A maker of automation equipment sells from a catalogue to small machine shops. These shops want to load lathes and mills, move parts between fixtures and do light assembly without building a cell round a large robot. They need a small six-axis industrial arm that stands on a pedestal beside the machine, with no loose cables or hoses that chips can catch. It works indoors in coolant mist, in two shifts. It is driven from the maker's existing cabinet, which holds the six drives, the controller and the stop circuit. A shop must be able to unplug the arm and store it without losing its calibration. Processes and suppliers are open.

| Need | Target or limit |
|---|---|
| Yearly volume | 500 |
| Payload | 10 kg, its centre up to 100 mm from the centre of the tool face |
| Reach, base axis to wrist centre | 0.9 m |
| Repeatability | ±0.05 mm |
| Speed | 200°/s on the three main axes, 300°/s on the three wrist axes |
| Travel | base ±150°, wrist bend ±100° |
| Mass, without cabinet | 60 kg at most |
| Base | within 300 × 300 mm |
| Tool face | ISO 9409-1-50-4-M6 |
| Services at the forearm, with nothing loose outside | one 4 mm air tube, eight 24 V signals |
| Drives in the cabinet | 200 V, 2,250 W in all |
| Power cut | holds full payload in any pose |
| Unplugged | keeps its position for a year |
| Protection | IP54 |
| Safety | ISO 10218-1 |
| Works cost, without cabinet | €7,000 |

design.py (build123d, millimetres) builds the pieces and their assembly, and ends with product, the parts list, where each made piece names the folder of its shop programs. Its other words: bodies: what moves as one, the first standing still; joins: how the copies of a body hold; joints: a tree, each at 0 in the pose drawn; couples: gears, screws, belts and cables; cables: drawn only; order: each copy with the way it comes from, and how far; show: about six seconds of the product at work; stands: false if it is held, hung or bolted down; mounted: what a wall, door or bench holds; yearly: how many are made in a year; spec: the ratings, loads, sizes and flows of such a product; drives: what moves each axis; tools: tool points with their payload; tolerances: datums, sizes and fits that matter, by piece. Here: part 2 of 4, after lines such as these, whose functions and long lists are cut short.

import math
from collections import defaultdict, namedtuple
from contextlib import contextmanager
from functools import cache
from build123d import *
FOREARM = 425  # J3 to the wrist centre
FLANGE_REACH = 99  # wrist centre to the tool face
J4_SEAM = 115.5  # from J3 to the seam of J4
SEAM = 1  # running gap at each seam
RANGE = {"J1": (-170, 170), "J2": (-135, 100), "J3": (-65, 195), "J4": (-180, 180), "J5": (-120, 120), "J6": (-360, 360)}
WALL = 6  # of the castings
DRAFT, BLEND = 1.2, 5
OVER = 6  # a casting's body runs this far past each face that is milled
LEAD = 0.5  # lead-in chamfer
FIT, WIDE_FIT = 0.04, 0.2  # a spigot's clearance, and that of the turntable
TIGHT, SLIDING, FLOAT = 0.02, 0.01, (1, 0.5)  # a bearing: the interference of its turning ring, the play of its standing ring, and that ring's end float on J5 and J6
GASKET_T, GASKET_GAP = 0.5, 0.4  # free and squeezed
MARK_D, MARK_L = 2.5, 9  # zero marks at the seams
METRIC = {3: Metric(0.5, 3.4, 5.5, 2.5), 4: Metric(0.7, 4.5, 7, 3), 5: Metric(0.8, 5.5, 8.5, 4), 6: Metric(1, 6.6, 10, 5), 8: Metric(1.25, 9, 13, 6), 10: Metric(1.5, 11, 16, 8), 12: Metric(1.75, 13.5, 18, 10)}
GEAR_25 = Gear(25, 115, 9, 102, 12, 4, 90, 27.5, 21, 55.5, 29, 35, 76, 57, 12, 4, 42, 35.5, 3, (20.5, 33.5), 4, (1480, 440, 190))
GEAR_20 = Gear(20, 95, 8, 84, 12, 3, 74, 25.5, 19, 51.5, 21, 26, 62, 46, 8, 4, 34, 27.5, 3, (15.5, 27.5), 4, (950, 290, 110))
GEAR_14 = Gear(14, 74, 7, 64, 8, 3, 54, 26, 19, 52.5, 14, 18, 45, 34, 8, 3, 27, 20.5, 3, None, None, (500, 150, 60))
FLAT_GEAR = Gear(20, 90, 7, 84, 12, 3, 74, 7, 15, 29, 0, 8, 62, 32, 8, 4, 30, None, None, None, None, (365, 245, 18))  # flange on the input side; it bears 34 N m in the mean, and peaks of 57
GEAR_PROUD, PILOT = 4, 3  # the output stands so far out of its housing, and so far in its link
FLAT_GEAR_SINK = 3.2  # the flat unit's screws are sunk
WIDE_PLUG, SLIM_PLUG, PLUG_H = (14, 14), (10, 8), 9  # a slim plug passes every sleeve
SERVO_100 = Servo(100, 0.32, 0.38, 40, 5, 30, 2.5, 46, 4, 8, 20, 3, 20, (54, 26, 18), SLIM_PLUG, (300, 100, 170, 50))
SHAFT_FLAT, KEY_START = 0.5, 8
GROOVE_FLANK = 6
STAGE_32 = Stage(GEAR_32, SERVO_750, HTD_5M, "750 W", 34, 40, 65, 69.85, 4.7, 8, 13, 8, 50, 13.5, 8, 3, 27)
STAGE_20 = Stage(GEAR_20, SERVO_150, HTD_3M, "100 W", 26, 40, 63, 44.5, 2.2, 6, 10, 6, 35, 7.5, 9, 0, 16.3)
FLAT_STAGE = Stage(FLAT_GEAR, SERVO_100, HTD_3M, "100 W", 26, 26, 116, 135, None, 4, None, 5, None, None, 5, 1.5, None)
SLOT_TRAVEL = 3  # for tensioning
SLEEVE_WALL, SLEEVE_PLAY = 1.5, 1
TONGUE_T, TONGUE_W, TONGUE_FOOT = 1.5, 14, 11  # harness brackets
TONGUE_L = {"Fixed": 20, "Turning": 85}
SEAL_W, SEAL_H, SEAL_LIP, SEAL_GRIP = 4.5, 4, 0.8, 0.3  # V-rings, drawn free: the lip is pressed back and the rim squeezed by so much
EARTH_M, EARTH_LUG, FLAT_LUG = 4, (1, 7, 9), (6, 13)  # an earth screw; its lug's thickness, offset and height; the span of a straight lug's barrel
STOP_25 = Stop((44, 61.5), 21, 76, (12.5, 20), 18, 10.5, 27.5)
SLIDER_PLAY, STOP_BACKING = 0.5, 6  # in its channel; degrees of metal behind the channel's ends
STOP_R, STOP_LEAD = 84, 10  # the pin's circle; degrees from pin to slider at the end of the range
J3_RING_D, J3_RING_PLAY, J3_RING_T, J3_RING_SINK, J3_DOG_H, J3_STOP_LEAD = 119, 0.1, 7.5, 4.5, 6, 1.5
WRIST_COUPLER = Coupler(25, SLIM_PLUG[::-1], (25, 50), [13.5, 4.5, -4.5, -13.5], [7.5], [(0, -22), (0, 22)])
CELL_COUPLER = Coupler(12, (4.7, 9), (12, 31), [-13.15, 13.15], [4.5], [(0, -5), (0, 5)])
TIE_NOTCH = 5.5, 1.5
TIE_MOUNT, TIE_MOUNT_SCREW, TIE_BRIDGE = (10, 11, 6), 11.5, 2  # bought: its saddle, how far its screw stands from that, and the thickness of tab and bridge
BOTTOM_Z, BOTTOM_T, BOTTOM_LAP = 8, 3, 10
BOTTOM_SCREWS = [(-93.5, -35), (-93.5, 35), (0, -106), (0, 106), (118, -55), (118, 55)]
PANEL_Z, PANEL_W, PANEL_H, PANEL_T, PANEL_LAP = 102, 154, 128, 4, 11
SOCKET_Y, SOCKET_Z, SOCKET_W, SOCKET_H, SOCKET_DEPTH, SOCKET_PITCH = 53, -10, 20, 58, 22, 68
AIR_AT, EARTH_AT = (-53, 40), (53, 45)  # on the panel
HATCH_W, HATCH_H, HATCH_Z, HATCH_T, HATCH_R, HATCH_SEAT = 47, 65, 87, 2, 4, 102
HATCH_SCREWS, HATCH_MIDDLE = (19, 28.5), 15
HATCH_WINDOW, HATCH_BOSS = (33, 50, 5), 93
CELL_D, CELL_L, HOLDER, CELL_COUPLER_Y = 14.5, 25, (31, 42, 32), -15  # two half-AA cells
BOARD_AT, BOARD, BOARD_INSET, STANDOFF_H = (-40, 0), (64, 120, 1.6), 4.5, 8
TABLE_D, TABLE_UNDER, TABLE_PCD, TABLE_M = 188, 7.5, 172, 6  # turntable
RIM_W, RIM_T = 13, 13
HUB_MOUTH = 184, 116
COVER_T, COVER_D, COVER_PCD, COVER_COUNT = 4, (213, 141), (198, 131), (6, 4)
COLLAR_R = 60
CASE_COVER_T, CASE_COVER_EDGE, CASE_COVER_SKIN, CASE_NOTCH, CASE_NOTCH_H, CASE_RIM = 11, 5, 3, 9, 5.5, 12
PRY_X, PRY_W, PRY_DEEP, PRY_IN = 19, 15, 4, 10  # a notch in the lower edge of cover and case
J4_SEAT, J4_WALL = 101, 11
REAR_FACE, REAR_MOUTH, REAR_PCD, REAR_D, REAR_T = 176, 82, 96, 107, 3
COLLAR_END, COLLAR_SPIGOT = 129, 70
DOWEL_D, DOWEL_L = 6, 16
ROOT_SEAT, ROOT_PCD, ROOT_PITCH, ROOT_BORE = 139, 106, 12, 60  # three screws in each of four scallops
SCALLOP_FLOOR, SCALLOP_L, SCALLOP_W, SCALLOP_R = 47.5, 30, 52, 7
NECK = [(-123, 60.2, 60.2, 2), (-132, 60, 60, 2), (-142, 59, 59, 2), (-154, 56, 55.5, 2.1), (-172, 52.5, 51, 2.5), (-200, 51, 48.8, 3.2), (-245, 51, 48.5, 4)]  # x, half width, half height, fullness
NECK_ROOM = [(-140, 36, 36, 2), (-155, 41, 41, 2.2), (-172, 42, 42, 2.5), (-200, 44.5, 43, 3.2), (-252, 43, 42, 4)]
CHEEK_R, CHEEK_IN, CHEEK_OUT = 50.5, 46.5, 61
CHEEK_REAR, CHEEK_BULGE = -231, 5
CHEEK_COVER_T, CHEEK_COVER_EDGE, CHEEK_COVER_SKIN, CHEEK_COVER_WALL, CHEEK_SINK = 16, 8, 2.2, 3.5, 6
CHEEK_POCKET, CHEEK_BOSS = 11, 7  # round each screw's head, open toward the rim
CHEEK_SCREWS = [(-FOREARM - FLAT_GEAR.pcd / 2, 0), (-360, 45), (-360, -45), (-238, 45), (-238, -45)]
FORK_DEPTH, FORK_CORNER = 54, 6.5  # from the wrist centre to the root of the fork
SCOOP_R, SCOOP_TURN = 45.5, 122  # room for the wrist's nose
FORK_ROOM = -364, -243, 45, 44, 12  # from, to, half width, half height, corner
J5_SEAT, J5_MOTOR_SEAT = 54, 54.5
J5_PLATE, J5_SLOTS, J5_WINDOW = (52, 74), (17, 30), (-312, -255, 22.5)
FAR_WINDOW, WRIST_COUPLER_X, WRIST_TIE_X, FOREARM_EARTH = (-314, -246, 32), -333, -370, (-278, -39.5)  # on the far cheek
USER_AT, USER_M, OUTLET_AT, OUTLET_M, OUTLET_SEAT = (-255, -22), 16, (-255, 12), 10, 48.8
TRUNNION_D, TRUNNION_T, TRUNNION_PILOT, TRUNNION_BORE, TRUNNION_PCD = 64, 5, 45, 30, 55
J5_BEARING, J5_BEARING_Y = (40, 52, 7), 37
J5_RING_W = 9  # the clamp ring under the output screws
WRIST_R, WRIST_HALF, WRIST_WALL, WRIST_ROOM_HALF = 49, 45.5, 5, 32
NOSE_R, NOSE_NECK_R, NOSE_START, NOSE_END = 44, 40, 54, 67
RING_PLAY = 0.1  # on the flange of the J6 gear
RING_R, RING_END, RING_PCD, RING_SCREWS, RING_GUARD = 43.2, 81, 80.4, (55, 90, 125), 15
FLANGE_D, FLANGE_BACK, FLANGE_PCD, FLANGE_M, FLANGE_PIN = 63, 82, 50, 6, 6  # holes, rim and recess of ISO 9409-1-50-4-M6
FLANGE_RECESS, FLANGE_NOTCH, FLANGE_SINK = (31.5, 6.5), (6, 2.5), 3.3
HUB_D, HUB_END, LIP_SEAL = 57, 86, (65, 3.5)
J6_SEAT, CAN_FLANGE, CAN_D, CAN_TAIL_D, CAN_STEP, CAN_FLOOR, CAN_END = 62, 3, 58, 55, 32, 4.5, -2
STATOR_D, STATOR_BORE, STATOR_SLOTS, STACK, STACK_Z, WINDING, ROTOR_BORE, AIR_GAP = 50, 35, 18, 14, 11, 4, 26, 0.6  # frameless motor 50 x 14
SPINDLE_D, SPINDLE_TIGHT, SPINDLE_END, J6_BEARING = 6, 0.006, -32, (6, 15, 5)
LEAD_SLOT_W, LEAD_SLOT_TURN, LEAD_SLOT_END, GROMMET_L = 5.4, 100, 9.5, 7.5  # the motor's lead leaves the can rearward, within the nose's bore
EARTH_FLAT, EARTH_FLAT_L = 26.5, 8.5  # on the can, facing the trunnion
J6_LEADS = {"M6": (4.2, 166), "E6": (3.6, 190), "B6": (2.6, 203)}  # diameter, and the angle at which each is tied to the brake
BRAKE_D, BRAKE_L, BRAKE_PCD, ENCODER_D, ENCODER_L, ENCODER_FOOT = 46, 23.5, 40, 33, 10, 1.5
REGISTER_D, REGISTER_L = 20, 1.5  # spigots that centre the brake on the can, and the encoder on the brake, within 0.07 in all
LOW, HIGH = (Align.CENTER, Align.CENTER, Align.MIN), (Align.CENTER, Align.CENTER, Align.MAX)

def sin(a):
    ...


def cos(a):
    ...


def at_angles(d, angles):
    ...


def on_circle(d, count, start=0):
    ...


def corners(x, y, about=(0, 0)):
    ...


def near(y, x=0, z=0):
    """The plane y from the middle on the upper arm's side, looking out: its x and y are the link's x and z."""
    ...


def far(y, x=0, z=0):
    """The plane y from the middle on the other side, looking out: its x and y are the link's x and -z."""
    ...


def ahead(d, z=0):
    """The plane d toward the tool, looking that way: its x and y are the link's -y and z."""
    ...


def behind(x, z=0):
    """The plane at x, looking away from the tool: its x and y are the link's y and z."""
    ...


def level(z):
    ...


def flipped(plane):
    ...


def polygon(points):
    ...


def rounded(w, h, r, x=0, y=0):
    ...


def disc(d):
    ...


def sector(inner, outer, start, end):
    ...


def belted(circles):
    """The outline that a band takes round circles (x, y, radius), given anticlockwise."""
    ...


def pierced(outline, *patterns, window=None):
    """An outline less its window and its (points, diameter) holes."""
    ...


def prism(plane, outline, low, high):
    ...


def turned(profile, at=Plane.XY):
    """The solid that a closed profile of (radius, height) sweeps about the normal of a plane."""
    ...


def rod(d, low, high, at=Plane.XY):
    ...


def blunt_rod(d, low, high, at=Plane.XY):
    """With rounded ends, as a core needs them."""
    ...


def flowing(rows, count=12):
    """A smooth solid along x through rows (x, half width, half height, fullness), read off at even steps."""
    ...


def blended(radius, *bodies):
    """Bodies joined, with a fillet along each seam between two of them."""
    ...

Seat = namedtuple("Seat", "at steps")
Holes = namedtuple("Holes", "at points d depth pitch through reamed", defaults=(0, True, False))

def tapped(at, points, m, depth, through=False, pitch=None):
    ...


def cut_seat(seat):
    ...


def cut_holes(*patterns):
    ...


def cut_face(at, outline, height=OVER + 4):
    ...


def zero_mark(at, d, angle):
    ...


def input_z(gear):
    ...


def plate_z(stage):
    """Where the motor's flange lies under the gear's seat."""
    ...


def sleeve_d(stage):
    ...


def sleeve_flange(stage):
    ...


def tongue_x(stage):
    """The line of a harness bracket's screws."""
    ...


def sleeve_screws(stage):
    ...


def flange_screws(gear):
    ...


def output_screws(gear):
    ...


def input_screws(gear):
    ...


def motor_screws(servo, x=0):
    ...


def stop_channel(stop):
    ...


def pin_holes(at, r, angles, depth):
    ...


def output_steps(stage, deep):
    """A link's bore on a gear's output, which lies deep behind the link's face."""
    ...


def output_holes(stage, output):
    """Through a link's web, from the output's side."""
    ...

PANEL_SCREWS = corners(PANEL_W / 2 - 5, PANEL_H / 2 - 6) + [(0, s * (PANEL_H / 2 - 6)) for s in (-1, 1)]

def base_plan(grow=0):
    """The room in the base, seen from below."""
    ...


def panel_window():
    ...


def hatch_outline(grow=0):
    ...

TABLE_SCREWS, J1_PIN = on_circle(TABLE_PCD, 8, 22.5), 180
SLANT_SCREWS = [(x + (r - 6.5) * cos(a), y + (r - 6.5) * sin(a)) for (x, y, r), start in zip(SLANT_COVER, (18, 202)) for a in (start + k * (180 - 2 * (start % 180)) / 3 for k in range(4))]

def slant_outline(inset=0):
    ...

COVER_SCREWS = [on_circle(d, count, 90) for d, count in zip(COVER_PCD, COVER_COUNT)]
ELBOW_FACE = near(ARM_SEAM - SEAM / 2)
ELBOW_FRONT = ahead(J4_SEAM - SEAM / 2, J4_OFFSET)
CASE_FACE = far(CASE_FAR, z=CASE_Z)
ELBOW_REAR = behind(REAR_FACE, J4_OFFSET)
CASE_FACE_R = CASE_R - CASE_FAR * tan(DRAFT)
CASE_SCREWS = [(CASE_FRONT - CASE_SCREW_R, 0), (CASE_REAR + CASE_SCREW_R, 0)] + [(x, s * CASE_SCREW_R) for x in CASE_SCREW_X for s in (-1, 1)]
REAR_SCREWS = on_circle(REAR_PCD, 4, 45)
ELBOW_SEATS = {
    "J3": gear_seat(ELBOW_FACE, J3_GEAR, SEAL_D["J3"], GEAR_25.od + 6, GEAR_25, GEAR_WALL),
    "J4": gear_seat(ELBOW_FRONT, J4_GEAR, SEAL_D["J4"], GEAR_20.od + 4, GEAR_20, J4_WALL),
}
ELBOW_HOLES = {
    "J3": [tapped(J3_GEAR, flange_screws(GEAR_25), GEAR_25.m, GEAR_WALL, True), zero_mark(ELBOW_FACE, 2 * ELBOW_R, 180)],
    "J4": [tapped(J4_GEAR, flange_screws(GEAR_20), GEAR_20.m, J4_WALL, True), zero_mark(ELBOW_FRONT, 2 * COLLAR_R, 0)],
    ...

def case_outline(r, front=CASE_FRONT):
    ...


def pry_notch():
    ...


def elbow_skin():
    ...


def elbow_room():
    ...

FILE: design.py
def make_elbow_housing():
    with BuildPart() as elbow:
        add(elbow_skin())
        add(elbow_room(), mode=Mode.SUBTRACT)
        for face in (ELBOW_FACE, ELBOW_FRONT, CASE_FACE, ELBOW_REAR):
            split(bisect_by=face, keep=Keep.BOTTOM)
        for seat in ELBOW_SEATS.values():
            cut_seat(seat)
        add(prism(CASE_FACE, pry_notch(), -PRY_IN, 0), mode=Mode.SUBTRACT)
        cut_holes(*[holes for group in ELBOW_HOLES.values() for holes in group])
    return elbow.part


# ---- Forearm
ROOT_FACE = behind(-COLLAR_END)
ROOT_SCREWS = at_angles(ROOT_PCD, [90 * k + j * ROOT_PITCH for k in range(4) for j in (-1, 0, 1)])
ROOT_DOWEL = at_angles(ROOT_PCD - 14, [45])
SCALLOPS = [Plane((-ROOT_SEAT, SCALLOP_FLOOR * cos(a), SCALLOP_FLOOR * sin(a)), (1, 0, 0), (0, cos(a), sin(a))) for a in (0, 90, 180, 270)]
J5_GEAR = far(-J5_SEAT, -FOREARM)
J5_MOTOR = near(J5_MOTOR_SEAT, FLAT_STAGE.centres - FOREARM)
TRUNNION_FACE = far(CHEEK_OUT - TRUNNION_T, -FOREARM)
TRUNNION_SCREWS = on_circle(TRUNNION_PCD, 4, 45)
CHEEK_T = CHEEK_OUT - CHEEK_IN
FOREARM_SEATS = {
    "root": Seat(ROOT_FACE, [(COLLAR_SPIGOT, PILOT + 0.5)]),
    "gear": Seat(near(CHEEK_OUT, -FOREARM), [(FLAT_GEAR.od + 1, CHEEK_OUT - J5_SEAT), (FLAT_GEAR.body, CHEEK_T)]),
    "trunnion": Seat(far(CHEEK_OUT, -FOREARM), [(TRUNNION_D + 1, TRUNNION_T), (TRUNNION_PILOT, CHEEK_T)]),
}
FOREARM_HOLES = {
    "root": [Holes(ROOT_FACE, ROOT_SCREWS, METRIC[4].clear, ROOT_SEAT - COLLAR_END), Holes(ROOT_FACE, [(-x, y) for x, y in ROOT_DOWEL], DOWEL_D + 0.1, 9, through=False, reamed=True)],
    "near": [tapped(near(CHEEK_OUT), CHEEK_SCREWS[1:], 4, 8), tapped(near(J5_SEAT, -FOREARM), flange_screws(FLAT_GEAR), FLAT_GEAR.m, J5_SEAT - CHEEK_IN, True), tapped(J5_MOTOR, corners(*J5_SLOTS), 4, J5_MOTOR_SEAT - FORK_ROOM[2], True)],
    "far": [tapped(far(CHEEK_OUT), CHEEK_SCREWS, 4, 8), tapped(TRUNNION_FACE, TRUNNION_SCREWS, 3, CHEEK_T - TRUNNION_T, True), tapped(far(CHEEK_OUT, WRIST_COUPLER_X), WRIST_COUPLER.screws, 3, 7),
            tapped(far(CHEEK_OUT, WRIST_TIE_X), [(TIE_MOUNT_SCREW, 0)], 3, 7), tapped(far(CHEEK_OUT), [FOREARM_EARTH], EARTH_M, 8)],
    "top": [tapped(level(OUTLET_SEAT), [USER_AT], USER_M, 8, True, 1.5), tapped(level(OUTLET_SEAT), [OUTLET_AT], OUTLET_M, 8, True, 1)],
    "J4 mark": [zero_mark(ROOT_FACE, 2 * COLLAR_R, 180)._replace(depth=MARK_L / 2)],
    "mark": [zero_mark(Plane((-FOREARM, 0, CHEEK_R)), 2 * CHEEK_IN, 90)],
}


def cheek_outline(inset=0):
    r, rear = CHEEK_R - inset, CHEEK_REAR - inset
    with BuildSketch() as outline:
        with BuildLine():
            Line((-FOREARM, r), (rear, r))
            ThreePointArc((rear, r), (rear + CHEEK_BULGE, 0), (rear, -r))
            Line((rear, -r), (-FOREARM, -r))
            ThreePointArc((-FOREARM, -r), (-FOREARM - r, 0), (-FOREARM, r))
        make_face()
        fillet(outline.vertices().group_by(Axis.X)[-1], CHEEK_COVER_EDGE + 0.5 - inset)
    return outline.sketch


def window(start, end, half):
    return rounded(end - start, 2 * half, 6, (start + end) / 2)


def scallop():
    with BuildSketch() as outline:
        Rectangle(SCALLOP_L, SCALLOP_W, align=(Align.MAX, Align.CENTER))
        fillet(outline.vertices(), SCALLOP_R)
    return outline.sketch


def j5_plate_outline(grow=0):
    return rounded(J5_PLATE[0] + 2 * grow, J5_PLATE[1] + 2, 6) if grow else rounded(*J5_PLATE, 6)


def fork_plan():
    """The gap between the cheeks, seen from above."""
    return rounded(3 * FORK_DEPTH, 2 * CHEEK_IN, FORK_CORNER, -FOREARM - FORK_DEPTH / 2)


def scoops(grow=0):
    """What the wrist's nose sweeps out at the ends of its range."""
    return [rod(2 * (SCOOP_R + grow), 0, 120, Plane((-FOREARM, 0, 0), (0, 1, 0), (-cos(SCOOP_TURN), 0, s * sin(SCOOP_TURN)))) for s in (1, -1)]


@cache
def forearm_skin():
    return blended(BLEND, prism(Plane.XZ, cheek_outline(), -CHEEK_OUT - OVER, CHEEK_OUT + OVER), flowing(NECK))


@cache
def forearm_room():
    start, end, half_w, half_h, corner = FORK_ROOM
    with BuildPart() as room:
        add(prism(behind(0), rounded(2 * half_w, 2 * half_h, corner), start, end))
        fillet(room.edges().filter_by(lambda e: e.bounding_box().size.X < 1), 4)
        add(scoops(WALL + 0.5), mode=Mode.SUBTRACT)
        add(flowing(NECK_ROOM, 8))
        add(rod(ROOT_BORE, -20, OVER, ROOT_FACE))
        add(prism(far(0), window(*FAR_WINDOW), half_w - 10, CHEEK_OUT + OVER))
        add(prism(near(0), window(*J5_WINDOW), half_w - 10, CHEEK_OUT + OVER))
    return room.part


def make_forearm():
    with BuildPart() as forearm:
        add(forearm_skin())
        add(forearm_room(), mode=Mode.SUBTRACT)
        add([prism(Plane.XY, fork_plan(), -2 * CHEEK_R, 2 * CHEEK_R), *scoops()], mode=Mode.SUBTRACT)
        for face in (ROOT_FACE, near(CHEEK_OUT), far(CHEEK_OUT)):
            split(bisect_by=face, keep=Keep.BOTTOM)
        for seat in FOREARM_SEATS.values():
            cut_seat(seat)
        for floor in SCALLOPS:
            cut_face(floor, scallop(), 15)
        cut_face(J5_MOTOR, j5_plate_outline(SLOT_TRAVEL))
        cut_holes(Holes(level(CHEEK_R), [USER_AT], USER_M + 8, CHEEK_R - OUTLET_SEAT), Holes(level(CHEEK_R), [OUTLET_AT], OUTLET_M + 8, CHEEK_R - OUTLET_SEAT))
        cut_holes(*[holes for group in FOREARM_HOLES.values() for holes in group])
    return forearm.part


# ---- Wrist body
J5_OUTPUT = far(FLAT_GEAR.out_z - J5_SEAT)
WRIST_WEB = J5_SEAT - FLAT_GEAR.out_z - FLAT_STAGE.web
WRIST_SPOT = FLAT_GEAR.out_pcd + 10
CAN_SEAT = ahead(J6_SEAT - CAN_FLANGE)
NOSE_SCREWS = at_angles(RING_PCD, [s * a for s in (1, -1) for a in RING_SCREWS])
WRIST_SEATS = {
    "gear": Seat(near(WRIST_HALF), [(FLAT_GEAR.out_d, WRIST_HALF - J5_SEAT + FLAT_GEAR.out_z)]),
    "bearing": Seat(far(WRIST_HALF), [(J5_BEARING[1] - TIGHT, WRIST_HALF - J5_BEARING_Y), (J5_BEARING[1] - 4, WRIST_HALF - WRIST_ROOM_HALF + 1)]),
    "nose": Seat(ahead(NOSE_END), [(GEAR_14.od + 0.6, NOSE_END - J6_SEAT + CAN_FLANGE), (CAN_D, 42)]),
}
WRIST_HOLES = {
    "gear": [Holes(flipped(J5_OUTPUT), output_screws(FLAT_GEAR), METRIC[FLAT_GEAR.out_m].clear, FLAT_STAGE.web)],
    "nose": [tapped(CAN_SEAT, flange_screws(GEAR_14), GEAR_14.m, 7.5), tapped(ahead(NOSE_END), NOSE_SCREWS, 3, 7.5)],
    "marks": [zero_mark(far(WRIST_HALF), 2 * WRIST_R, -90), zero_mark(ahead(NOSE_END), 2 * NOSE_R, 180)],
}


@cache
def wrist_skin():
    drum = rod(2 * WRIST_R, -WRIST_HALF - OVER, WRIST_HALF + OVER, Plane.XZ)
    nose = turned([(0, 0), (NOSE_NECK_R, 0), (NOSE_NECK_R, NOSE_START - 1), (NOSE_R, NOSE_START + 1), (NOSE_R, NOSE_END + OVER), (0, NOSE_END + OVER)], ahead(0))
    return blended(BLEND - 2, drum, nose)


@cache
def wrist_room():
    with BuildPart() as room:
        add(blunt_rod(2 * (WRIST_R - WRIST_WALL), -WRIST_ROOM_HALF, WRIST_ROOM_HALF, Plane.XZ))
        add(blunt_rod(CAN_D + 4, 0, NOSE_START - 8, ahead(0)))
    return room.part


def make_wrist_body():
    with BuildPart() as wrist:
        add(wrist_skin())
        add(wrist_room(), mode=Mode.SUBTRACT)
        for seat in WRIST_SEATS.values():
            split(bisect_by=seat.at, keep=Keep.BOTTOM)
            cut_seat(seat)
        cut_face(far(-WRIST_WEB), disc(WRIST_SPOT))
        cut_holes(*[holes for group in WRIST_HOLES.values() for holes in group])
    return wrist.part


# ---- Turned pieces: each has its profile (radius, height), with the outer corners chamfered
def broken(profile, size=LEAD, sharp=()):
    """Chamfers each square outer corner of a profile."""
    count, points = len(profile), []
    turn = math.copysign(1, sum(a[0] * b[1] - a[1] * b[0] for a, b in zip(profile, profile[1:] + profile[:1])))
    for k, p in enumerate(profile):
        before, after = Vector(*p) - Vector(*profile[k - 1]), Vector(*profile[(k + 1) % count]) - Vector(*p)
        if p[0] and k not in sharp and turn * before.normalized().cross(after.normalized()).Z > 0.99:
            points += [tuple(Vector(*p) + way.normalized() * size)[:2] for way in (-before, after)]
        else:
            points.append(p)
    return points


def output_bore(stage, under):
    """The bore of a disc on a gear's output, from its underside to its top; z = 0 on the output."""
    points, top = [], -under
    for d, depth in output_steps(stage, under):
        points += [(d / 2, top), (d / 2, depth - under)]
        top = depth - under
    return points


TURNTABLE = broken(output_bore(STAGE_32, TABLE_UNDER) + [((TABLE_D - WIDE_FIT) / 2, STAGE_32.web), ((TABLE_D - WIDE_FIT) / 2, -TABLE_UNDER)])
TABLE_BACK, TABLE_T = flipped(level(-TABLE_UNDER)), TABLE_UNDER + STAGE_32.web
TABLE_HOLES = [
    *output_holes(STAGE_32, Plane.XY),
    tapped(TABLE_BACK, TABLE_SCREWS, TABLE_M, TABLE_T, True),
    pin_holes(TABLE_BACK, STOP_R, [J1_PIN], TABLE_T),
]


def make_turntable():
    with BuildPart() as table:
        add(turned(TURNTABLE))
        cut_holes(*TABLE_HOLES)
    return table.part


J4_OUTPUT = J4_SEAT + GEAR_20.out_z
COLLAR_UNDER, COLLAR_TOP = J4_OUTPUT - J4_SEAM - SEAM / 2, COLLAR_END - J4_OUTPUT
COLLAR = broken(output_bore(STAGE_20, COLLAR_UNDER) + [(ROOT_BORE / 2 - 1, COLLAR_TOP), (ROOT_BORE / 2 - 1, COLLAR_TOP + PILOT), ((COLLAR_SPIGOT - FIT) / 2, COLLAR_TOP + PILOT),
                                                        ((COLLAR_SPIGOT - FIT) / 2, COLLAR_TOP), (COLLAR_R, COLLAR_TOP), (COLLAR_R, -COLLAR_UNDER)])
COLLAR_FACE, COLLAR_T = level(COLLAR_TOP), COLLAR_TOP + COLLAR_UNDER
COLLAR_HOLES = [
    Holes(COLLAR_FACE, output_screws(GEAR_20), METRIC[GEAR_20.out_m].clear, STAGE_20.web),
    tapped(COLLAR_FACE, sleeve_screws(STAGE_20), 3, STAGE_20.web, True),
    tapped(COLLAR_FACE, ROOT_SCREWS, 4, 7.5),
    Holes(COLLAR_FACE, ROOT_DOWEL, DOWEL_D - 0.03, COLLAR_T, reamed=True),
    Holes(COLLAR_FACE, [(COLLAR_R, 0)], MARK_D, COLLAR_T),
]


def make_forearm_collar():
    with BuildPart() as collar:
        add(turned(COLLAR))
        cut_holes(*COLLAR_HOLES)
    return collar.part


def pulley_r(belt, teeth):
    return teeth * belt.pitch / (2 * math.pi) - belt.pitch_line


@cache
def toothed(belt, teeth):
    """A pulley's outline in the HTD form: round-bottomed grooves, flared flanks and rounded tips."""
    r = pulley_r(belt, teeth)
    centre = r - belt.groove_h + belt.groove_r
    groove = belted([(centre, 0, belt.groove_r), (centre + belt.pitch / 2, 0, belt.groove_r + belt.pitch / 2 * sin(GROOVE_FLANK))])
    with BuildSketch() as outline:
        Circle(r)
        with PolarLocations(0, teeth):
            add(groove, mode=Mode.SUBTRACT)
        fillet([v for v in outline.vertices() if math.hypot(v.X, v.Y) > r - 0.001], belt.tip_r)
    return outline.sketch


def gear_pulley_profile(stage):
    gear, belt = stage.gear, stage.belt
    r = pulley_r(belt, stage.driven)
    return broken([(gear.bore / 2, -belt.face), (r, -belt.face), (r, 0), (r + belt.rim_h, 0), (r + belt.rim_h, PILOT), (gear.in_d / 2, PILOT), (gear.in_d / 2, 0), (gear.bore / 2, 0)])


def gear_pulley_holes(stage):
    return Holes(flipped(level(-stage.belt.face)), input_screws(stage.gear), METRIC[stage.gear.in_m].clear, stage.belt.face)


def make_gear_pulley(stage):
    with BuildPart() as pulley:
        add(turned(gear_pulley_profile(stage)))
        add(prism(Plane.XY, pierced(disc(2 * stage.centres), window=toothed(stage.belt, stage.driven)), -stage.belt.face, 0), mode=Mode.SUBTRACT)
        cut_holes(gear_pulley_holes(stage))
    return pulley.part


def sleeve_profile(stage):
    gear = stage.gear
    outer, top = sleeve_d(stage) / 2 - 0.1, sleeve_flange(stage)
    inner, rim = sleeve_d(stage) / 2 - SLEEVE_WALL, (gear.out_pcd - METRIC[gear.out_m].head) / 2 - 0.25
    end = plate_z(stage) + 1 - gear.out_z - stage.web - stage.ring
    return broken([(inner, end), (outer, end), (outer, 0), (rim, 0), (rim, top), (inner, top)], 0.4)


def sleeve_holes(stage):
    return Holes(level(sleeve_flange(stage)), sleeve_screws(stage), METRIC[3].clear, sleeve_flange(stage))


def make_cable_sleeve(stage):
    with BuildPart() as sleeve:
        add(turned(sleeve_profile(stage)))
        cut_holes(sleeve_holes(stage))
    return sleeve.part


TRUNNION_SHOULDER, TRUNNION_END = (J5_BEARING_Y + d - CHEEK_OUT + TRUNNION_T for d in (J5_BEARING[2] + FLOAT[0], 0))
TRUNNION = broken([(TRUNNION_BORE / 2, TRUNNION_END), ((J5_BEARING[0] - SLIDING) / 2, TRUNNION_END), ((J5_BEARING[0] - SLIDING) / 2, TRUNNION_SHOULDER), ((TRUNNION_PILOT - FIT) / 2, TRUNNION_SHOULDER),
                   ((TRUNNION_PILOT - FIT) / 2, 0), (TRUNNION_D / 2, 0), (TRUNNION_D / 2, TRUNNION_T), (TRUNNION_BORE / 2 + 2, TRUNNION_T), (TRUNNION_BORE / 2, TRUNNION_T - 2)])
TRUNNION_HOLES = [Holes(level(TRUNNION_T), TRUNNION_SCREWS, METRIC[3].clear, TRUNNION_T), Holes(level(TRUNNION_T), TRUNNION_SCREWS, METRIC[3].head + 0.5, 2.5, through=False)]


def make_trunnion():
    with BuildPart() as trunnion:
        add(turned(TRUNNION))
        cut_holes(*TRUNNION_HOLES)
    return trunnion.part


# The pieces of J6 count z from the wrist centre toward the tool.
BEARING_Z = CAN_FLOOR - J6_BEARING[2]
BRAKE_SCREWS = on_circle(BRAKE_PCD, 3, 90)
ENCODER_THREADS = tapped(flipped(level(-BRAKE_L)), BRAKE_SCREWS, 3, 6)  # in the brake's back, between its own screws
CAN = broken([(J6_BEARING[1] / 2 - 0.8, CAN_END - REGISTER_L), ((REGISTER_D - SLIDING) / 2, CAN_END - REGISTER_L), ((REGISTER_D - SLIDING) / 2, CAN_END),
              (CAN_TAIL_D / 2, CAN_END), (CAN_TAIL_D / 2, CAN_STEP), ((CAN_D - FIT) / 2, CAN_STEP + 1.5), ((CAN_D - FIT) / 2, J6_SEAT - CAN_FLANGE),
              (GEAR_14.od / 2, J6_SEAT - CAN_FLANGE), (GEAR_14.od / 2, J6_SEAT), (GEAR_14.body / 2, J6_SEAT), (GEAR_14.body / 2, CAN_STEP + 3), (STATOR_D / 2 + 0.025, CAN_STEP + 1),
              (STATOR_D / 2 + 0.025, STACK_Z), (STATOR_D / 2 - 0.9, STACK_Z), (STATOR_D / 2 - 0.9, CAN_FLOOR), ((J6_BEARING[1] + SLIDING) / 2, CAN_FLOOR),
              ((J6_BEARING[1] + SLIDING) / 2, BEARING_Z - FLOAT[1]), (J6_BEARING[1] / 2 - 0.8, BEARING_Z - FLOAT[1])], 0.3)
CAN_HOLES = [Holes(level(J6_SEAT), flange_screws(GEAR_14), METRIC[GEAR_14.m].clear, CAN_FLANGE), tapped(flipped(level(CAN_END)), [(x, -y) for x, y in BRAKE_SCREWS], 3, CAN_FLOOR - CAN_END, True)]
CAN_EARTH = tapped(Plane((-EARTH_FLAT, 0, (CAN_END + CAN_FLOOR) / 2), (0, 0, -1), (-1, 0, 0)), [(0, 0)], EARTH_M, 8)
LEAD_SLOT_R = (BRAKE_D + J6_LEADS["M6"][0]) / 2
LEAD_SLOT_AT = at_angles(2 * LEAD_SLOT_R, [LEAD_SLOT_TURN])[0]


def can_cuts():
    """Outlines and depths from the tail: the slot for the motor's lead, and the flat for the earth lug."""
    slot = Rot(0, 0, LEAD_SLOT_TURN) * slots([(LEAD_SLOT_R + LEAD_SLOT_W / 2, 0)], LEAD_SLOT_W, LEAD_SLOT_W)
    return (slot, LEAD_SLOT_END - CAN_END), (rounded(6, 24, 2.5, -EARTH_FLAT - 3), EARTH_FLAT_L)


def make_motor_can():
    with BuildPart() as can:
        add(turned(CAN))
        for outline, depth in can_cuts():
            add(prism(level(CAN_END), outline, 0, depth), mode=Mode.SUBTRACT)
        cut_holes(*CAN_HOLES, CAN_EARTH)
    return can.part


J6_INPUT = J6_SEAT + input_z(GEAR_14)
ROTOR_Z = STACK_Z - 2, STACK_Z + STACK + 2
SPINDLE_BODY = J6_INPUT - 21

SPINDLE = broken([(0, SPINDLE_END), ((SPINDLE_D + SPINDLE_TIGHT) / 2, SPINDLE_END), ((SPINDLE_D + SPINDLE_TIGHT) / 2, CAN_FLOOR), (SPINDLE_D / 2 + 1.2, CAN_FLOOR), (SPINDLE_D / 2 + 1.2, SPINDLE_BODY),
                  ((ROTOR_BORE - 0.03) / 2, SPINDLE_BODY), ((ROTOR_BORE - 0.03) / 2, ROTOR_Z[1]), (GEAR_14.in_d / 2 + 2.5, ROTOR_Z[1]), (GEAR_14.in_d / 2 + 2.5, J6_INPUT + PILOT),
                  (GEAR_14.in_d / 2, J6_INPUT + PILOT), (GEAR_14.in_d / 2, J6_INPUT), (0, J6_INPUT)], 0.3)
SPINDLE_HOLES = [Holes(level(J6_INPUT), input_screws(GEAR_14), METRIC[3].clear, J6_INPUT - SPINDLE_BODY)]


def make_rotor_shaft():
    with BuildPart() as shaft:
        add(turned(SPINDLE))
        cut_holes(*SPINDLE_HOLES)
        with Locations((SPINDLE_D / 2 - SHAFT_FLAT, 0, CAN_END)):  # flat for the brake's hub and the encoder's disc
            Box(2, SPINDLE_D, CAN_END - SPINDLE_END, align=(Align.MIN, Align.CENTER, Align.MAX), mode=Mode.SUBTRACT)
    return shaft.part


J6_OUTPUT = J6_SEAT + GEAR_14.out_z
FLANGE_SCREWS = on_circle(FLANGE_PCD, 8, 22.5)
HUB = broken([(GEAR_14.shaft / 2 + 1, HUB_END), ((HUB_D - FIT) / 2, HUB_END), ((HUB_D - FIT) / 2, J6_OUTPUT - 3.5), (GEAR_14.out_d / 2, J6_OUTPUT - 3.5), (GEAR_14.out_d / 2, J6_OUTPUT), (GEAR_14.shaft / 2 + 1, J6_OUTPUT)], 0.3)
HUB_HOLES = [Holes(level(HUB_END), output_screws(GEAR_14), METRIC[3].clear, HUB_END - J6_OUTPUT), tapped(level(HUB_END), FLANGE_SCREWS, 3, HUB_END - J6_OUTPUT + 3.5, True)]


def make_output_hub():
    with BuildPart() as hub:
        add(turned(HUB))
        cut_holes(*HUB_HOLES)
    return hub.part


RING_CLEAR = (GEAR_14.pcd + METRIC[3].head) / 2 + 0.75
RING_BORE = GEAR_14.od + RING_PLAY
RING = broken([(RING_BORE / 2, NOSE_END), (RING_R, NOSE_END), (RING_R, RING_END), (LIP_SEAL[0] / 2, RING_END), (LIP_SEAL[0] / 2, RING_END - LIP_SEAL[1]), (HUB_D / 2 + 1, RING_END - LIP_SEAL[1]),
               (HUB_D / 2 + 1, NOSE_END + 6), (RING_CLEAR, NOSE_END + 6), (RING_CLEAR, J6_SEAT + GEAR_14.flange + 0.5), (RING_BORE / 2, J6_SEAT + GEAR_14.flange + 0.5)], 0.4)
RING_HOLES = [Holes(level(RING_END), NOSE_SCREWS, METRIC[3].clear, RING_END - NOSE_END), tapped(level(RING_END), at_angles(RING_PCD - 3, [a + s * RING_GUARD for a in (0, 180) for s in (1, -1)]), 3, 4)]

RING_MARK = zero_mark(level(RING_END), 2 * RING_R, 180)  # in line with the flange's notch at zero


def make_nose_ring():
    with BuildPart() as ring:
        add(turned(RING))
        cut_holes(*RING_HOLES, RING_MARK)
    return ring.part


FLANGE_ROOM = (GEAR_14.out_pcd + METRIC[3].head) / 2 + 0.5
FLANGE = broken([(0, HUB_END + 3.5), (FLANGE_ROOM, HUB_END + 3.5), (FLANGE_ROOM, HUB_END), (HUB_D / 2, HUB_END), (HUB_D / 2, FLANGE_BACK), (FLANGE_D / 2, FLANGE_BACK), (FLANGE_D / 2, FLANGE_REACH),
                 (FLANGE_RECESS[0] / 2, FLANGE_REACH), (FLANGE_RECESS[0] / 2, FLANGE_REACH - FLANGE_RECESS[1]), (0, FLANGE_REACH - FLANGE_RECESS[1])])
TOOL_FACE, FLANGE_T = level(FLANGE_REACH), FLANGE_REACH - HUB_END
FLANGE_HOLES = [
    tapped(TOOL_FACE, on_circle(FLANGE_PCD, 4, 45), FLANGE_M, FLANGE_T, True),
    Holes(TOOL_FACE, [(-FLANGE_PCD / 2, 0)], FLANGE_PIN, FLANGE_T, reamed=True),
    Holes(TOOL_FACE, FLANGE_SCREWS, METRIC[3].clear, FLANGE_T),
    Holes(TOOL_FACE, FLANGE_SCREWS, METRIC[3].head + 0.5, FLANGE_SINK, through=False),
]
FLANGE_MARK = Holes(TOOL_FACE, [(-FLANGE_D / 2 - FLANGE_NOTCH[0] / 2 + FLANGE_NOTCH[1], 0)], FLANGE_NOTCH[0], FLANGE_REACH - FLANGE_BACK)


def make_tool_flange():
    with BuildPart() as flange:
        add(turned(FLANGE))
        cut_holes(*FLANGE_HOLES, FLANGE_MARK)
    return flange.part


# ---- Milled pieces
def bracket_height(stage):
    return -stage.gear.depth - plate_z(stage)


def bracket_eye(stage):
    return stage.gear.in_pcd + METRIC[stage.gear.in_m].head + 5


def bracket_outline(stage):
    (x, y), corner = stage.gear.mount, stage.servo.pcd / 2 * cos(45)
    half = [(-x - SLOT_TRAVEL, -y, stage.leg / 2), (x + SLOT_TRAVEL, -y, stage.leg / 2), (stage.centres + corner, -corner, stage.corner)]
    return belted([(0, 0, x + stage.leg + 2), *half, *[(a, -b, r) for a, b, r in reversed(half)]])


def slots(points, length, width):
    with BuildSketch() as outline:
        with Locations(*points):
            SlotCenterToCenter(length, width)
    return outline.sketch


def bracket_legs(stage):
    x, y = stage.gear.mount
    return slots([(0, -y), (0, y)], 2 * (x + SLOT_TRAVEL), stage.leg)


def bracket_slots(stage):
    return slots(corners(*stage.gear.mount), SLOT_TRAVEL, METRIC[stage.gear.mount_m].clear)


def bracket_holes(stage):
    return tapped(flipped(Plane.XY), motor_screws(stage.servo, stage.centres), stage.servo.m, stage.plate, True)


def make_motor_bracket(stage):
    """z = 0 is the motor's seat; the legs stand on the gear, and slide to tension the belt."""
    with BuildPart() as bracket:
        extrude(bracket_outline(stage), stage.plate, dir=(0, 0, 1))
        extrude(bracket_legs(stage), bracket_height(stage))
        extrude(bracket_slots(stage), bracket_height(stage), mode=Mode.SUBTRACT)
        Cylinder(bracket_eye(stage) / 2, stage.plate, align=LOW, mode=Mode.SUBTRACT)
        cut_seat(Seat(flipped(Plane((stage.centres, 0, 0))), [(stage.servo.pilot, stage.plate)]))
        cut_holes(bracket_holes(stage))
    return bracket.part


def slider_outline(stop, turn):
    inner, outer = stop.radii
    return sector(inner + SLIDER_PLAY, outer - SLIDER_PLAY, -turn, turn)


def make_stop_slider(stop):
    """z = 0 is the channel's floor. The pin or dog passes over buffer and foot, and meets the nose."""
    with BuildPart() as slider:
        extrude(slider_outline(stop, stop.slider), stop.buffer[1], dir=(0, 0, 1))
        extrude(slider_outline(stop, stop.nose), stop.height, dir=(0, 0, 1))
    return slider.part


J3_RING_BORE, J3_RING_TOP = GEAR_25.body + J3_RING_PLAY, J3_RING_T + J3_DOG_H
J3_RING = broken([(J3_RING_BORE / 2, 0), (J3_RING_D / 2, 0), (J3_RING_D / 2, J3_RING_TOP), (J3_RING_BORE / 2, J3_RING_TOP)])
J3_DOG_TURN = 180 - (RANGE["J3"][1] - RANGE["J3"][0]) / 2 - STOP_25.nose - J3_STOP_LEAD
J3_RING_HOLES = [Holes(level(J3_RING_TOP), flange_screws(GEAR_25), METRIC[GEAR_25.m].clear, J3_RING_TOP),
                 Holes(level(J3_RING_TOP), flange_screws(GEAR_25), METRIC[GEAR_25.m].head + 0.5, J3_DOG_H + J3_RING_SINK, through=False)]


def beside_dog():
    return sector(J3_RING_BORE / 2 - 8, J3_RING_D / 2 + 8, J3_DOG_TURN, 360 - J3_DOG_TURN)


def make_j3_stop_ring():
    """It centres on the gear's body. Its screws hold 580 N m before it slips, and a crash brings 420."""
    with BuildPart() as ring:
        add(turned(J3_RING))
        add(prism(Plane.XY, beside_dog(), J3_RING_T, J3_RING_TOP), mode=Mode.SUBTRACT)
        cut_holes(*J3_RING_HOLES)
    return ring.part


def hollow(outline, screws, boss):
    """A cover's room: an outline less the bosses of its screws."""
    with BuildSketch() as room:
        add(outline)
        with Locations(*screws):
            Circle(boss, mode=Mode.SUBTRACT)
        on_boss = lambda v: any(abs(math.dist((v.X, v.Y), p) - boss) < 1e-4 for p in screws)
        fillet([v for v in room.vertices() if on_boss(v) and outline.wire().distance_to(v) < 1e-4], 4.5)
    return room.sketch


def cheek_rooms():
    """Outlines and depths: the room steps in under the rounded edge."""
    return [(hollow(cheek_outline(CHEEK_COVER_WALL), CHEEK_SCREWS, CHEEK_BOSS), CHEEK_COVER_T - 6), (hollow(cheek_outline(CHEEK_COVER_WALL + 3), CHEEK_SCREWS, CHEEK_BOSS + 0.5), CHEEK_COVER_T - CHEEK_COVER_SKIN)]


CHEEK_COVER_HOLES = [Holes(level(CHEEK_COVER_T), CHEEK_SCREWS, METRIC[4].clear, CHEEK_COVER_T), Holes(level(CHEEK_COVER_T), CHEEK_SCREWS, CHEEK_POCKET, CHEEK_SINK, through=False)]


def make_cheek_cover():
    with BuildPart() as cover:
        extrude(cheek_outline(), CHEEK_COVER_T, dir=(0, 0, 1))
        fillet(cover.edges().group_by(Axis.Z)[-1], CHEEK_COVER_EDGE)
        for room, depth in cheek_rooms():
            extrude(room, depth, dir=(0, 0, 1), mode=Mode.SUBTRACT)
        cut_holes(*CHEEK_COVER_HOLES)
    return cover.part


CASE_COVER_HOLES = Holes(level(CASE_COVER_T), CASE_SCREWS, METRIC[4].clear, CASE_COVER_T)


def case_notches():
    """Open pockets for the screws' heads in the elbow cover's rim."""
    with BuildSketch() as notches:
        for x, y in CASE_SCREWS:
            way = math.copysign(90, y) if y else 0 if x > 0 else 180
            with Locations(Location((x + 5 * cos(way), y + 5 * sin(way), 0), way)):
                SlotCenterToCenter(10, CASE_NOTCH)
    return notches.sketch


def case_cover_room():
    return case_outline(CASE_FACE_R - CASE_RIM - 2)


def make_elbow_cover():
    with BuildPart() as cover:
        extrude(case_outline(CASE_FACE_R), CASE_COVER_T, dir=(0, 0, 1))
        fillet(cover.edges().group_by(Axis.Z)[-1], CASE_COVER_EDGE)
        extrude(case_cover_room(), CASE_COVER_T - CASE_COVER_SKIN, dir=(0, 0, 1), mode=Mode.SUBTRACT)
        add(prism(Plane.XY, case_notches(), CASE_COVER_T - CASE_NOTCH_H, CASE_COVER_T), mode=Mode.SUBTRACT)
        extrude(pry_notch(), CASE_COVER_T, dir=(0, 0, 1), mode=Mode.SUBTRACT)
        cut_holes(CASE_COVER_HOLES)
    return cover.part


HATCH_MIDDLES = [(0, -HATCH_MIDDLE), (0, HATCH_MIDDLE)]
HOLDER_BACK = Plane((0, CELL_COUPLER_Y, -HOLDER[2]), (0, 1, 0), (0, 0, -1))
HOLDER_HOLES = [tapped(Plane.XY, HATCH_MIDDLES, 3, 8), tapped(HOLDER_BACK, CELL_COUPLER.screws, 3, 9)]


def cell_pockets():
    """Outlines and depths: the cells' room, and a way for each lead's plug."""
    return [(rounded(CELL_L + 2.6, CELL_D + 0.5, 3.2), 2 * CELL_D + 0.2)] + [(rounded(7, 8, 3.2, s * (CELL_L / 2 - 2.2)), HOLDER[2]) for s in (1, -1)]


def make_cell_holder():
    """z = 0 lies on the hatch, which shuts the cells in."""
    with BuildPart() as holder:
        extrude(rounded(*HOLDER[:2], 4), -HOLDER[2])
        for pocket, depth in cell_pockets():
            extrude(pocket, -depth, mode=Mode.SUBTRACT)
        cut_holes(*HOLDER_HOLES)
    return holder.part


# ---- Sheet: each flat piece is an outline with its holes, a thickness, and the holes that are drilled afterwards
Flat = namedtuple("Flat", "outline thickness drilled", defaults=((),))
BOARD_SCREWS = corners(BOARD[0] / 2 - BOARD_INSET, BOARD[1] / 2 - BOARD_INSET)
SOCKETS = [(s * SOCKET_Y, SOCKET_Z) for s in (1, -1)]
SOCKET_SCREWS = [(x, y + s * SOCKET_PITCH / 2) for x, y in SOCKETS for s in (1, -1)]


def clear(points, m):
    return points, METRIC[m].clear


def hub_cover(k):
    return Flat(pierced(disc(COVER_D[k]), clear(COVER_SCREWS[k], 4)), COVER_T)


def shoulder_cover():
    return Flat(pierced(slant_outline(), clear(SLANT_SCREWS, 4)), COVER_T)


def rear_cover():
    return Flat(pierced(disc(REAR_D), clear(REAR_SCREWS, 4)), REAR_T)


def hatch():
    return Flat(pierced(hatch_outline(), clear(corners(*HATCH_SCREWS) + HATCH_MIDDLES, 3)), HATCH_T)


def bottom_plate():
    posts = [(BOARD_AT[0] + x, BOARD_AT[1] + y) for x, y in BOARD_SCREWS]
    return Flat(pierced(base_plan(BOTTOM_LAP), clear(BOTTOM_SCREWS, 4)), BOTTOM_T, [tapped(level(BOTTOM_T), posts, 3, BOTTOM_T, True)])


def connector_panel():
    with BuildSketch() as windows:
        with Locations(*SOCKETS):
            RectangleRounded(SOCKET_W + 0.6, SOCKET_H + 0.6, 2)
    top = level(PANEL_T)
    threads = [tapped(top, SOCKET_SCREWS, 3, PANEL_T, True), tapped(top, [AIR_AT], OUTLET_M, PANEL_T, True, 1), tapped(top, [EARTH_AT], EARTH_M, PANEL_T, True)]
    return Flat(pierced(rounded(PANEL_W, PANEL_H, 4), clear(PANEL_SCREWS, 3), window=windows.sketch), PANEL_T, threads)


def motor_plate():
    outline = pierced(rounded(*J5_PLATE, 6), ([(0, 0)], SERVO_100.pilot + 0.3), window=slots(corners(*J5_SLOTS), SLOT_TRAVEL, METRIC[4].clear))
    return Flat(outline, FLAT_STAGE.plate, [tapped(level(FLAT_STAGE.plate), motor_screws(SERVO_100), SERVO_100.m, FLAT_STAGE.plate, True)])


def clamp_ring(stage):
    """It spreads the load of the output screws over the aluminium web, so that they keep their tension."""
    gear = stage.gear
    return Flat(pierced(disc(gear.out_pcd + 20), ([(0, 0)], gear.bore - SLEEVE_PLAY), clear(output_screws(gear), gear.out_m), clear(sleeve_screws(stage), 3)), stage.ring)


def j5_clamp_ring():
    """It lies in the spot face on the wrist's web, which centres it."""
    gear = FLAT_GEAR
    return Flat(pierced(disc(gear.out_pcd + J5_RING_W), ([(0, 0)], gear.out_pcd - J5_RING_W), clear(output_screws(gear), gear.out_m)), FLAT_STAGE.ring)


def stop_buffer(stop):
    """It is narrower than its channel, which leaves it room to bulge."""
    middle, (width, height) = sum(stop.radii) / 2, stop.buffer
    return Flat(stop_channel(stop) & sector(middle - width / 2, middle + width / 2, stop.slider, stop.end + 1), height)


def gasket(cover):
    outline, opening, screws = {
        "shoulder": lambda: (slant_outline(0.5), slant_outline(RIM_W), clear(SLANT_SCREWS, 4)),
        "large": lambda: (disc(COVER_D[0] - 1), disc(HUB_MOUTH[0]), clear(COVER_SCREWS[0], 4)),
        "small": lambda: (disc(COVER_D[1] - 1), disc(HUB_MOUTH[1]), clear(COVER_SCREWS[1], 4)),
        "elbow": lambda: (case_outline(CASE_FACE_R - 0.5) - pry_notch(), case_outline(CASE_FACE_R - CASE_RIM), clear(CASE_SCREWS, 4)),
        "rear": lambda: (disc(REAR_D - 1), disc(REAR_MOUTH), clear(REAR_SCREWS, 4)),
        "cheek": lambda: (cheek_outline(0.3), cheek_rooms()[0][0], clear(CHEEK_SCREWS, 4)),
        "hatch": lambda: (hatch_outline(), rounded(*HATCH_WINDOW), clear(corners(*HATCH_SCREWS), 3)),
        "panel": lambda: (rounded(PANEL_W, PANEL_H, 4), panel_window(), clear(PANEL_SCREWS, 3)),
        "bottom": lambda: (base_plan(BOTTOM_LAP), base_plan(), clear(BOTTOM_SCREWS, 4)),
    }[cover]()
    return Flat(pierced(outline, screws, window=opening), GASKET_T)


def make_flat(flat):
    with BuildPart() as plate:
        extrude(flat.outline, flat.thickness, dir=(0, 0, 1))
        cut_holes(*flat.drilled)
    return plate.part


def tongue_l(fixed):
    return TONGUE_L["Fixed" if fixed else "Turning"]


def harness_screws(stage, fixed):
    """A fixed bracket lies under two screws of the motor bracket, a turning one under those of the sleeve."""
    return (corners(*stage.gear.mount)[:2], stage.gear.mount_m) if fixed else (sleeve_screws(stage), 3)


def harness_foot(stage, fixed):
    points, m = harness_screws(stage, fixed)
    return pierced(rounded(TONGUE_FOOT - 1, 2 * (points[1][1] + m + 1), 2, tongue_x(stage)), clear(points, m))


def make_harness_bracket(stage, fixed):
    """A foot with a tongue bent up beside the joint's axis; the harness is tied to the tongue."""
    bend = -stage.bundle - 2 * TONGUE_T
    with BuildPart() as bracket:
        extrude(harness_foot(stage, fixed), TONGUE_T, dir=(0, 0, 1))
        with BuildSketch(Plane.XZ):
            with Locations((bend, 2 * TONGUE_T)):
                Circle(2 * TONGUE_T)
                Circle(TONGUE_T, mode=Mode.SUBTRACT)
                Rectangle(2 * TONGUE_T, 2 * TONGUE_T, align=(Align.MIN, Align.MAX), mode=Mode.INTERSECT)
            with Locations((bend, 0)):
                Rectangle(1, TONGUE_T, align=(Align.MAX, Align.MIN))
            with Locations((-stage.bundle, 2 * TONGUE_T)):
                Rectangle(TONGUE_T, tongue_l(fixed) - 2 * TONGUE_T, align=(Align.MAX, Align.MIN))
        extrude(amount=TONGUE_W / 2, both=True)
    return bracket.part


def tether_foot(tether):
    return pierced(polygon(corners(tether.width / 2, (tether.side - TONGUE_T + tether.foot) / 2, (0, (tether.side - TONGUE_T - tether.foot) / 2))), clear(tether.screws, 3))


def tether_upright(tether):
    """Along the harness, and up from the bend: a stem, and arms with notches that keep the ties in place."""
    (start, end), (notch, deep), root = tether.span, TIE_NOTCH, 2 * TONGUE_T
    with BuildSketch() as upright:
        with Locations((0, root)):
            Rectangle(tether.width, tether.height - root, align=(Align.CENTER, Align.MIN))
        add(rounded(end - start, TONGUE_W + 2 * deep, 2, (start + end) / 2, tether.height))
        with Locations(*[(x, tether.height + s * (TONGUE_W / 2 + deep)) for x in tether.ties for s in (1, -1)]):
            Rectangle(notch, 2 * deep, mode=Mode.SUBTRACT)
    return upright.sketch


def make_tie_bracket(tether):
    """A foot with an upright beside the harness."""
    with BuildPart() as bracket:
        extrude(tether_foot(tether), TONGUE_T, dir=(0, 0, 1))
        add(prism(Plane((0, tether.side - TONGUE_T, 2 * TONGUE_T), (0, 1, 0), (1, 0, 0)), sector(TONGUE_T, 2 * TONGUE_T, -90, 0), -tether.width / 2, tether.width / 2))
        add(prism(near(-tether.side), tether_upright(tether), -TONGUE_T, 0))
    return bracket.part


def make_encoder_board():
    with BuildPart() as board:
        extrude(pierced(rounded(*BOARD[:2], 3), (BOARD_SCREWS, 3.2)), BOARD[2], dir=(0, 0, 1))
    return board.part


# ---- Bought pieces
H7 = 0.02  # how far a bought spigot lies under its size


def gear_threads(gear):
    """Of the housing, the output and the input shaft. The flat unit has two jacking threads in its flange."""
    mount = [tapped(flipped(level(-gear.depth)), corners(*gear.mount), gear.mount_m, 14, True)] if gear.mount else []
    mount += [] if gear.bore else [tapped(flipped(level(-gear.flange)), on_circle(gear.pcd, 2), 4, gear.flange, True)]
    shaft = [tapped(flipped(level(input_z(gear))), input_screws(gear), gear.in_m, -gear.depth - input_z(gear) - 0.4, True)] if gear.in_m else []
    return mount, [tapped(level(gear.out_z), output_screws(gear), gear.out_m, 2 * gear.out_m + 1, True)], shaft


def make_gear_housing(gear):
    """Circular spline, flexspline and the output bearing's outer ring. z = 0 is the flange's seat."""
    body, top, eye = (gear.body - H7) / 2, gear.out_z - GEAR_PROUD, gear.shaft / 2 + 0.45
    with BuildPart() as housing:
        if gear.bore:
            outside = [(eye, -gear.depth), (body, -gear.depth), (body, 0), (gear.od / 2, 0), (gear.od / 2, gear.flange), (body, gear.flange), (body, top)]
            add(turned(broken(outside + [(gear.out_d / 2 + 0.45, top), (gear.out_d / 2 + 0.45, 2), (eye, 2)], 0.4)))
            cut_holes(Holes(level(gear.flange), flange_screws(gear), gear.m + 0.5, gear.flange), *gear_threads(gear)[0])
        else:
            outside = [(eye, -gear.flange), (gear.od / 2, -gear.flange), (gear.od / 2, 0), (body, 0), (body, gear.depth)]
            add(turned(broken(outside + [(gear.out_d / 2 + 0.45, gear.depth), (gear.out_d / 2 + 0.45, 2), (eye, 2)], 0.3)))
            back = flipped(level(-gear.flange))
            cut_holes(Holes(back, flange_screws(gear), gear.m + 0.5, gear.flange), Holes(back, flange_screws(gear), METRIC[gear.m].head + 1, FLAT_GEAR_SINK), *gear_threads(gear)[0])
    return housing.part


def make_gear_output(gear):
    eye, rim = gear.shaft / 2 + 0.45, (gear.out_d - H7) / 2
    with BuildPart() as output:
        add(turned(broken([(eye, 2.3), (rim, 2.3), (rim, gear.out_z), (eye, gear.out_z)])))
        cut_holes(*gear_threads(gear)[1])
    return output.part


def add_key(servo, end, align):
    with Locations((servo.shaft / 2, 0, end)):
        Box(servo.key - 1, servo.key, servo.shaft_l - KEY_START, align=align)


def make_wave_generator(gear):
    """The input shaft: hollow with a flange for the pulley, or on the flat unit a stub with a key."""
    low, eye, r = input_z(gear), gear.bore / 2, (gear.shaft - H7) / 2
    with BuildPart() as shaft:
        if gear.bore:
            end, rim = -gear.depth - 0.4, (gear.in_d - H7) / 2
            add(turned(broken([(eye, low), (rim, low), (rim, end), (r, end), (r, gear.out_z + 1), (eye, gear.out_z + 1)], 0.3)))
            cut_holes(*gear_threads(gear)[2])
        else:
            add(rod(2 * r, -SERVO_100.shaft_l, gear.out_z - 1))
            add_key(SERVO_100, -SERVO_100.shaft_l, LOW)
    return shaft.part


def servo_section(servo):
    """A square with its corners cut away for the screws."""
    relief = servo.side - 2 * (servo.pcd / 2 * cos(45) - METRIC[servo.m].head / 2 - 0.5)
    with BuildSketch() as section:
        Rectangle(servo.side, servo.side)
        with Locations(*corners(servo.side / 2, servo.side / 2)):
            RectangleRounded(relief, relief, METRIC[servo.m].head / 2, mode=Mode.SUBTRACT)
    return section.sketch


def plug_z(servo):
    """Of the power and brake plug, and of the encoder's."""
    return servo.plug[1] / 2 + 2 - servo.lengths[0], servo.plug[1] / 2 + 1 - sum(servo.lengths)


def add_plug(servo, z):
    with Locations((servo.side / 2 + PLUG_H, 0, z)):
        Box(PLUG_H + 0.15 * servo.side, *servo.plug, align=(Align.MAX, Align.CENTER, Align.CENTER))


def make_servo_stator(servo):
    """z = 0 is the flange's face."""
    length = servo.lengths[0]
    with BuildPart() as stator:
        extrude(servo_section(servo), -length)
        extrude(pierced(rounded(servo.side, servo.side, 3), clear(motor_screws(servo), servo.m)), -servo.flange)
        Cylinder((servo.pilot - H7) / 2, servo.pilot_h, align=LOW)
        add_plug(servo, plug_z(servo)[0])
        add(rod(servo.rotor + 1, 8 - length, -servo.flange - 6), mode=Mode.SUBTRACT)
        add(rod(servo.shaft + 0.1, -length, servo.pilot_h), mode=Mode.SUBTRACT)
    return stator.part


def make_servo_rotor(servo):
    with BuildPart() as rotor:
        add(rod(servo.shaft - H7, 6 - sum(servo.lengths), servo.shaft_l))
        add(rod(servo.rotor, 8.5 - servo.lengths[0], -servo.flange - 6.5))
        add_key(servo, servo.shaft_l, HIGH)
    return rotor.part


def make_servo_brake(servo):
    with BuildPart() as brake:
        add(prism(Plane.XY, pierced(servo_section(servo), ([(0, 0)], servo.shaft + 0.6)), -sum(servo.lengths[:2]), -servo.lengths[0]))
    return brake.part


def make_servo_encoder(servo):
    top, end = -sum(servo.lengths[:2]), -sum(servo.lengths)
    with BuildPart() as encoder:
        add(turned(broken([(0, end), (0.4 * servo.side, end), (0.4 * servo.side, top), (servo.shaft / 2 + 1, top), (servo.shaft / 2 + 1, end + 4), (0, end + 4)], 1)))
        add_plug(servo, plug_z(servo)[1])
    return encoder.part


def motor_pulley_thread(stage):
    r = pulley_r(stage.belt, stage.driver)
    return tapped(behind(r), [(0, 0)], stage.belt.set_m, r - stage.servo.shaft / 2 + 0.5, True)


def make_motor_pulley(stage):
    """z = 0 is the middle of the belt. It has one rim, so that the belt slips on; the other pulley's rim guides the belt's other edge."""
    belt, servo = stage.belt, stage.servo
    r, half = pulley_r(belt, stage.driver), belt.face / 2
    with BuildPart() as pulley:
        extrude(toothed(belt, stage.driver), half, both=True)
        add(rod(2 * (r + belt.rim_h), -half - belt.rim_t, -half))
        Hole(servo.shaft / 2)
        with Locations((servo.shaft / 2, 0)):
            Box(servo.key - 0.6, servo.key + H7, 2 * belt.face, mode=Mode.SUBTRACT)
        cut_holes(motor_pulley_thread(stage))
    return pulley.part


def make_belt(stage):
    """The gear's pulley is at the origin."""
    wheels = lambda grow: belted([(0, 0, pulley_r(stage.belt, stage.driven) + grow), (stage.centres, 0, pulley_r(stage.belt, stage.driver) + grow)])
    with BuildPart() as belt:
        extrude(pierced(wheels(stage.belt.back), window=wheels(0)), stage.belt.width / 2, both=True)  # its back only, without the teeth
    return belt.part


def make_ring(inner, outer, low, high):
    return turned([(inner / 2, low), (outer / 2, low), (outer / 2, high), (inner / 2, high)])


def make_bearing_ring(size, outer):
    bore, d, width = size
    split_d = bore + (d - bore) * (0.32 if d < 30 else 0.45)
    return make_ring(split_d + 0.1, d, 0, width) if outer else make_ring(bore, split_d, 0, width)


def make_v_ring(d):
    """z = 0 is the floor of its step; the lip presses on the next link."""
    r, tip = d / 2, SEAL_H + SEAM + SEAL_LIP
    return turned([(r - SEAL_W, 0), (r + SEAL_GRIP, 0), (r + SEAL_GRIP, 2.2), (r - 2.8, 2.2), (r - 0.6, tip - 0.5), (r - 1.2, tip), (r - SEAL_W, 2.4)])


def make_lip_seal():
    r, bore, top = LIP_SEAL[0] / 2 + 0.15, HUB_D / 2 - 0.4, LIP_SEAL[1]
    return turned([(r - 1.2, 0), (r, 0), (r, top), (bore + 0.8, top), (bore, 1.6), (bore + 0.4, 1.2), (bore + 1.5, top - 1), (r - 1.2, top - 1)])


def make_stator_stack():
    with BuildPart() as stack:
        add(make_ring(STATOR_BORE, STATOR_D, 0, STACK))
        with PolarLocations(STATOR_BORE / 2, STATOR_SLOTS):
            Box(10.6, 2.6, STACK, align=LOW, mode=Mode.SUBTRACT)
    return stack.part


def make_stator_windings():
    with BuildPart() as windings:
        for low in (-WINDING, STACK):
            add(make_ring(STATOR_BORE + 2.6, STATOR_D - 3.2, low, low + WINDING))
        with PolarLocations(STATOR_BORE / 2 + 3.4, STATOR_SLOTS):
            Box(3.6, 2.5, STACK, align=LOW)
    return windings.part


def make_magnet_rotor():
    return make_ring(ROTOR_BORE, STATOR_BORE - 2 * AIR_GAP, -2, STACK + 2)


def flatted_disc(d, low, high):
    """A hub with the rotor shaft's flat in its bore."""
    with BuildPart() as hub:
        add(make_ring(SPINDLE_D + FIT, d, low, high))
        with Locations((SPINDLE_D / 2 - SHAFT_FLAT + FIT / 2, 0, low)):
            Box(1, SPINDLE_D - 1, high - low, align=(Align.MIN, Align.CENTER, Align.MIN))
    return hub.part


def make_brake_body():
    """Flange, armature and coil, with a register in each end; like the encoder it hangs below z = 0."""
    with BuildPart() as brake:
        extrude(pierced(disc(BRAKE_D), (BRAKE_SCREWS, METRIC[3].clear), ([(0, 0)], 11.5)), -BRAKE_L, dir=(0, 0, 1))
        add(rod(BRAKE_PCD - 6, -6.2, -2), mode=Mode.SUBTRACT)
        cut_holes(*[Holes(end, [(0, 0)], REGISTER_D, REGISTER_L + 0.5) for end in (Plane.XY, ENCODER_THREADS.at)], ENCODER_THREADS)
    return brake.part


def make_brake_disc():
    with BuildPart() as rotor:
        add([flatted_disc(10.5, -10, -1), make_ring(10, BRAKE_PCD - 7, -6.1, -2.1)])
    return rotor.part
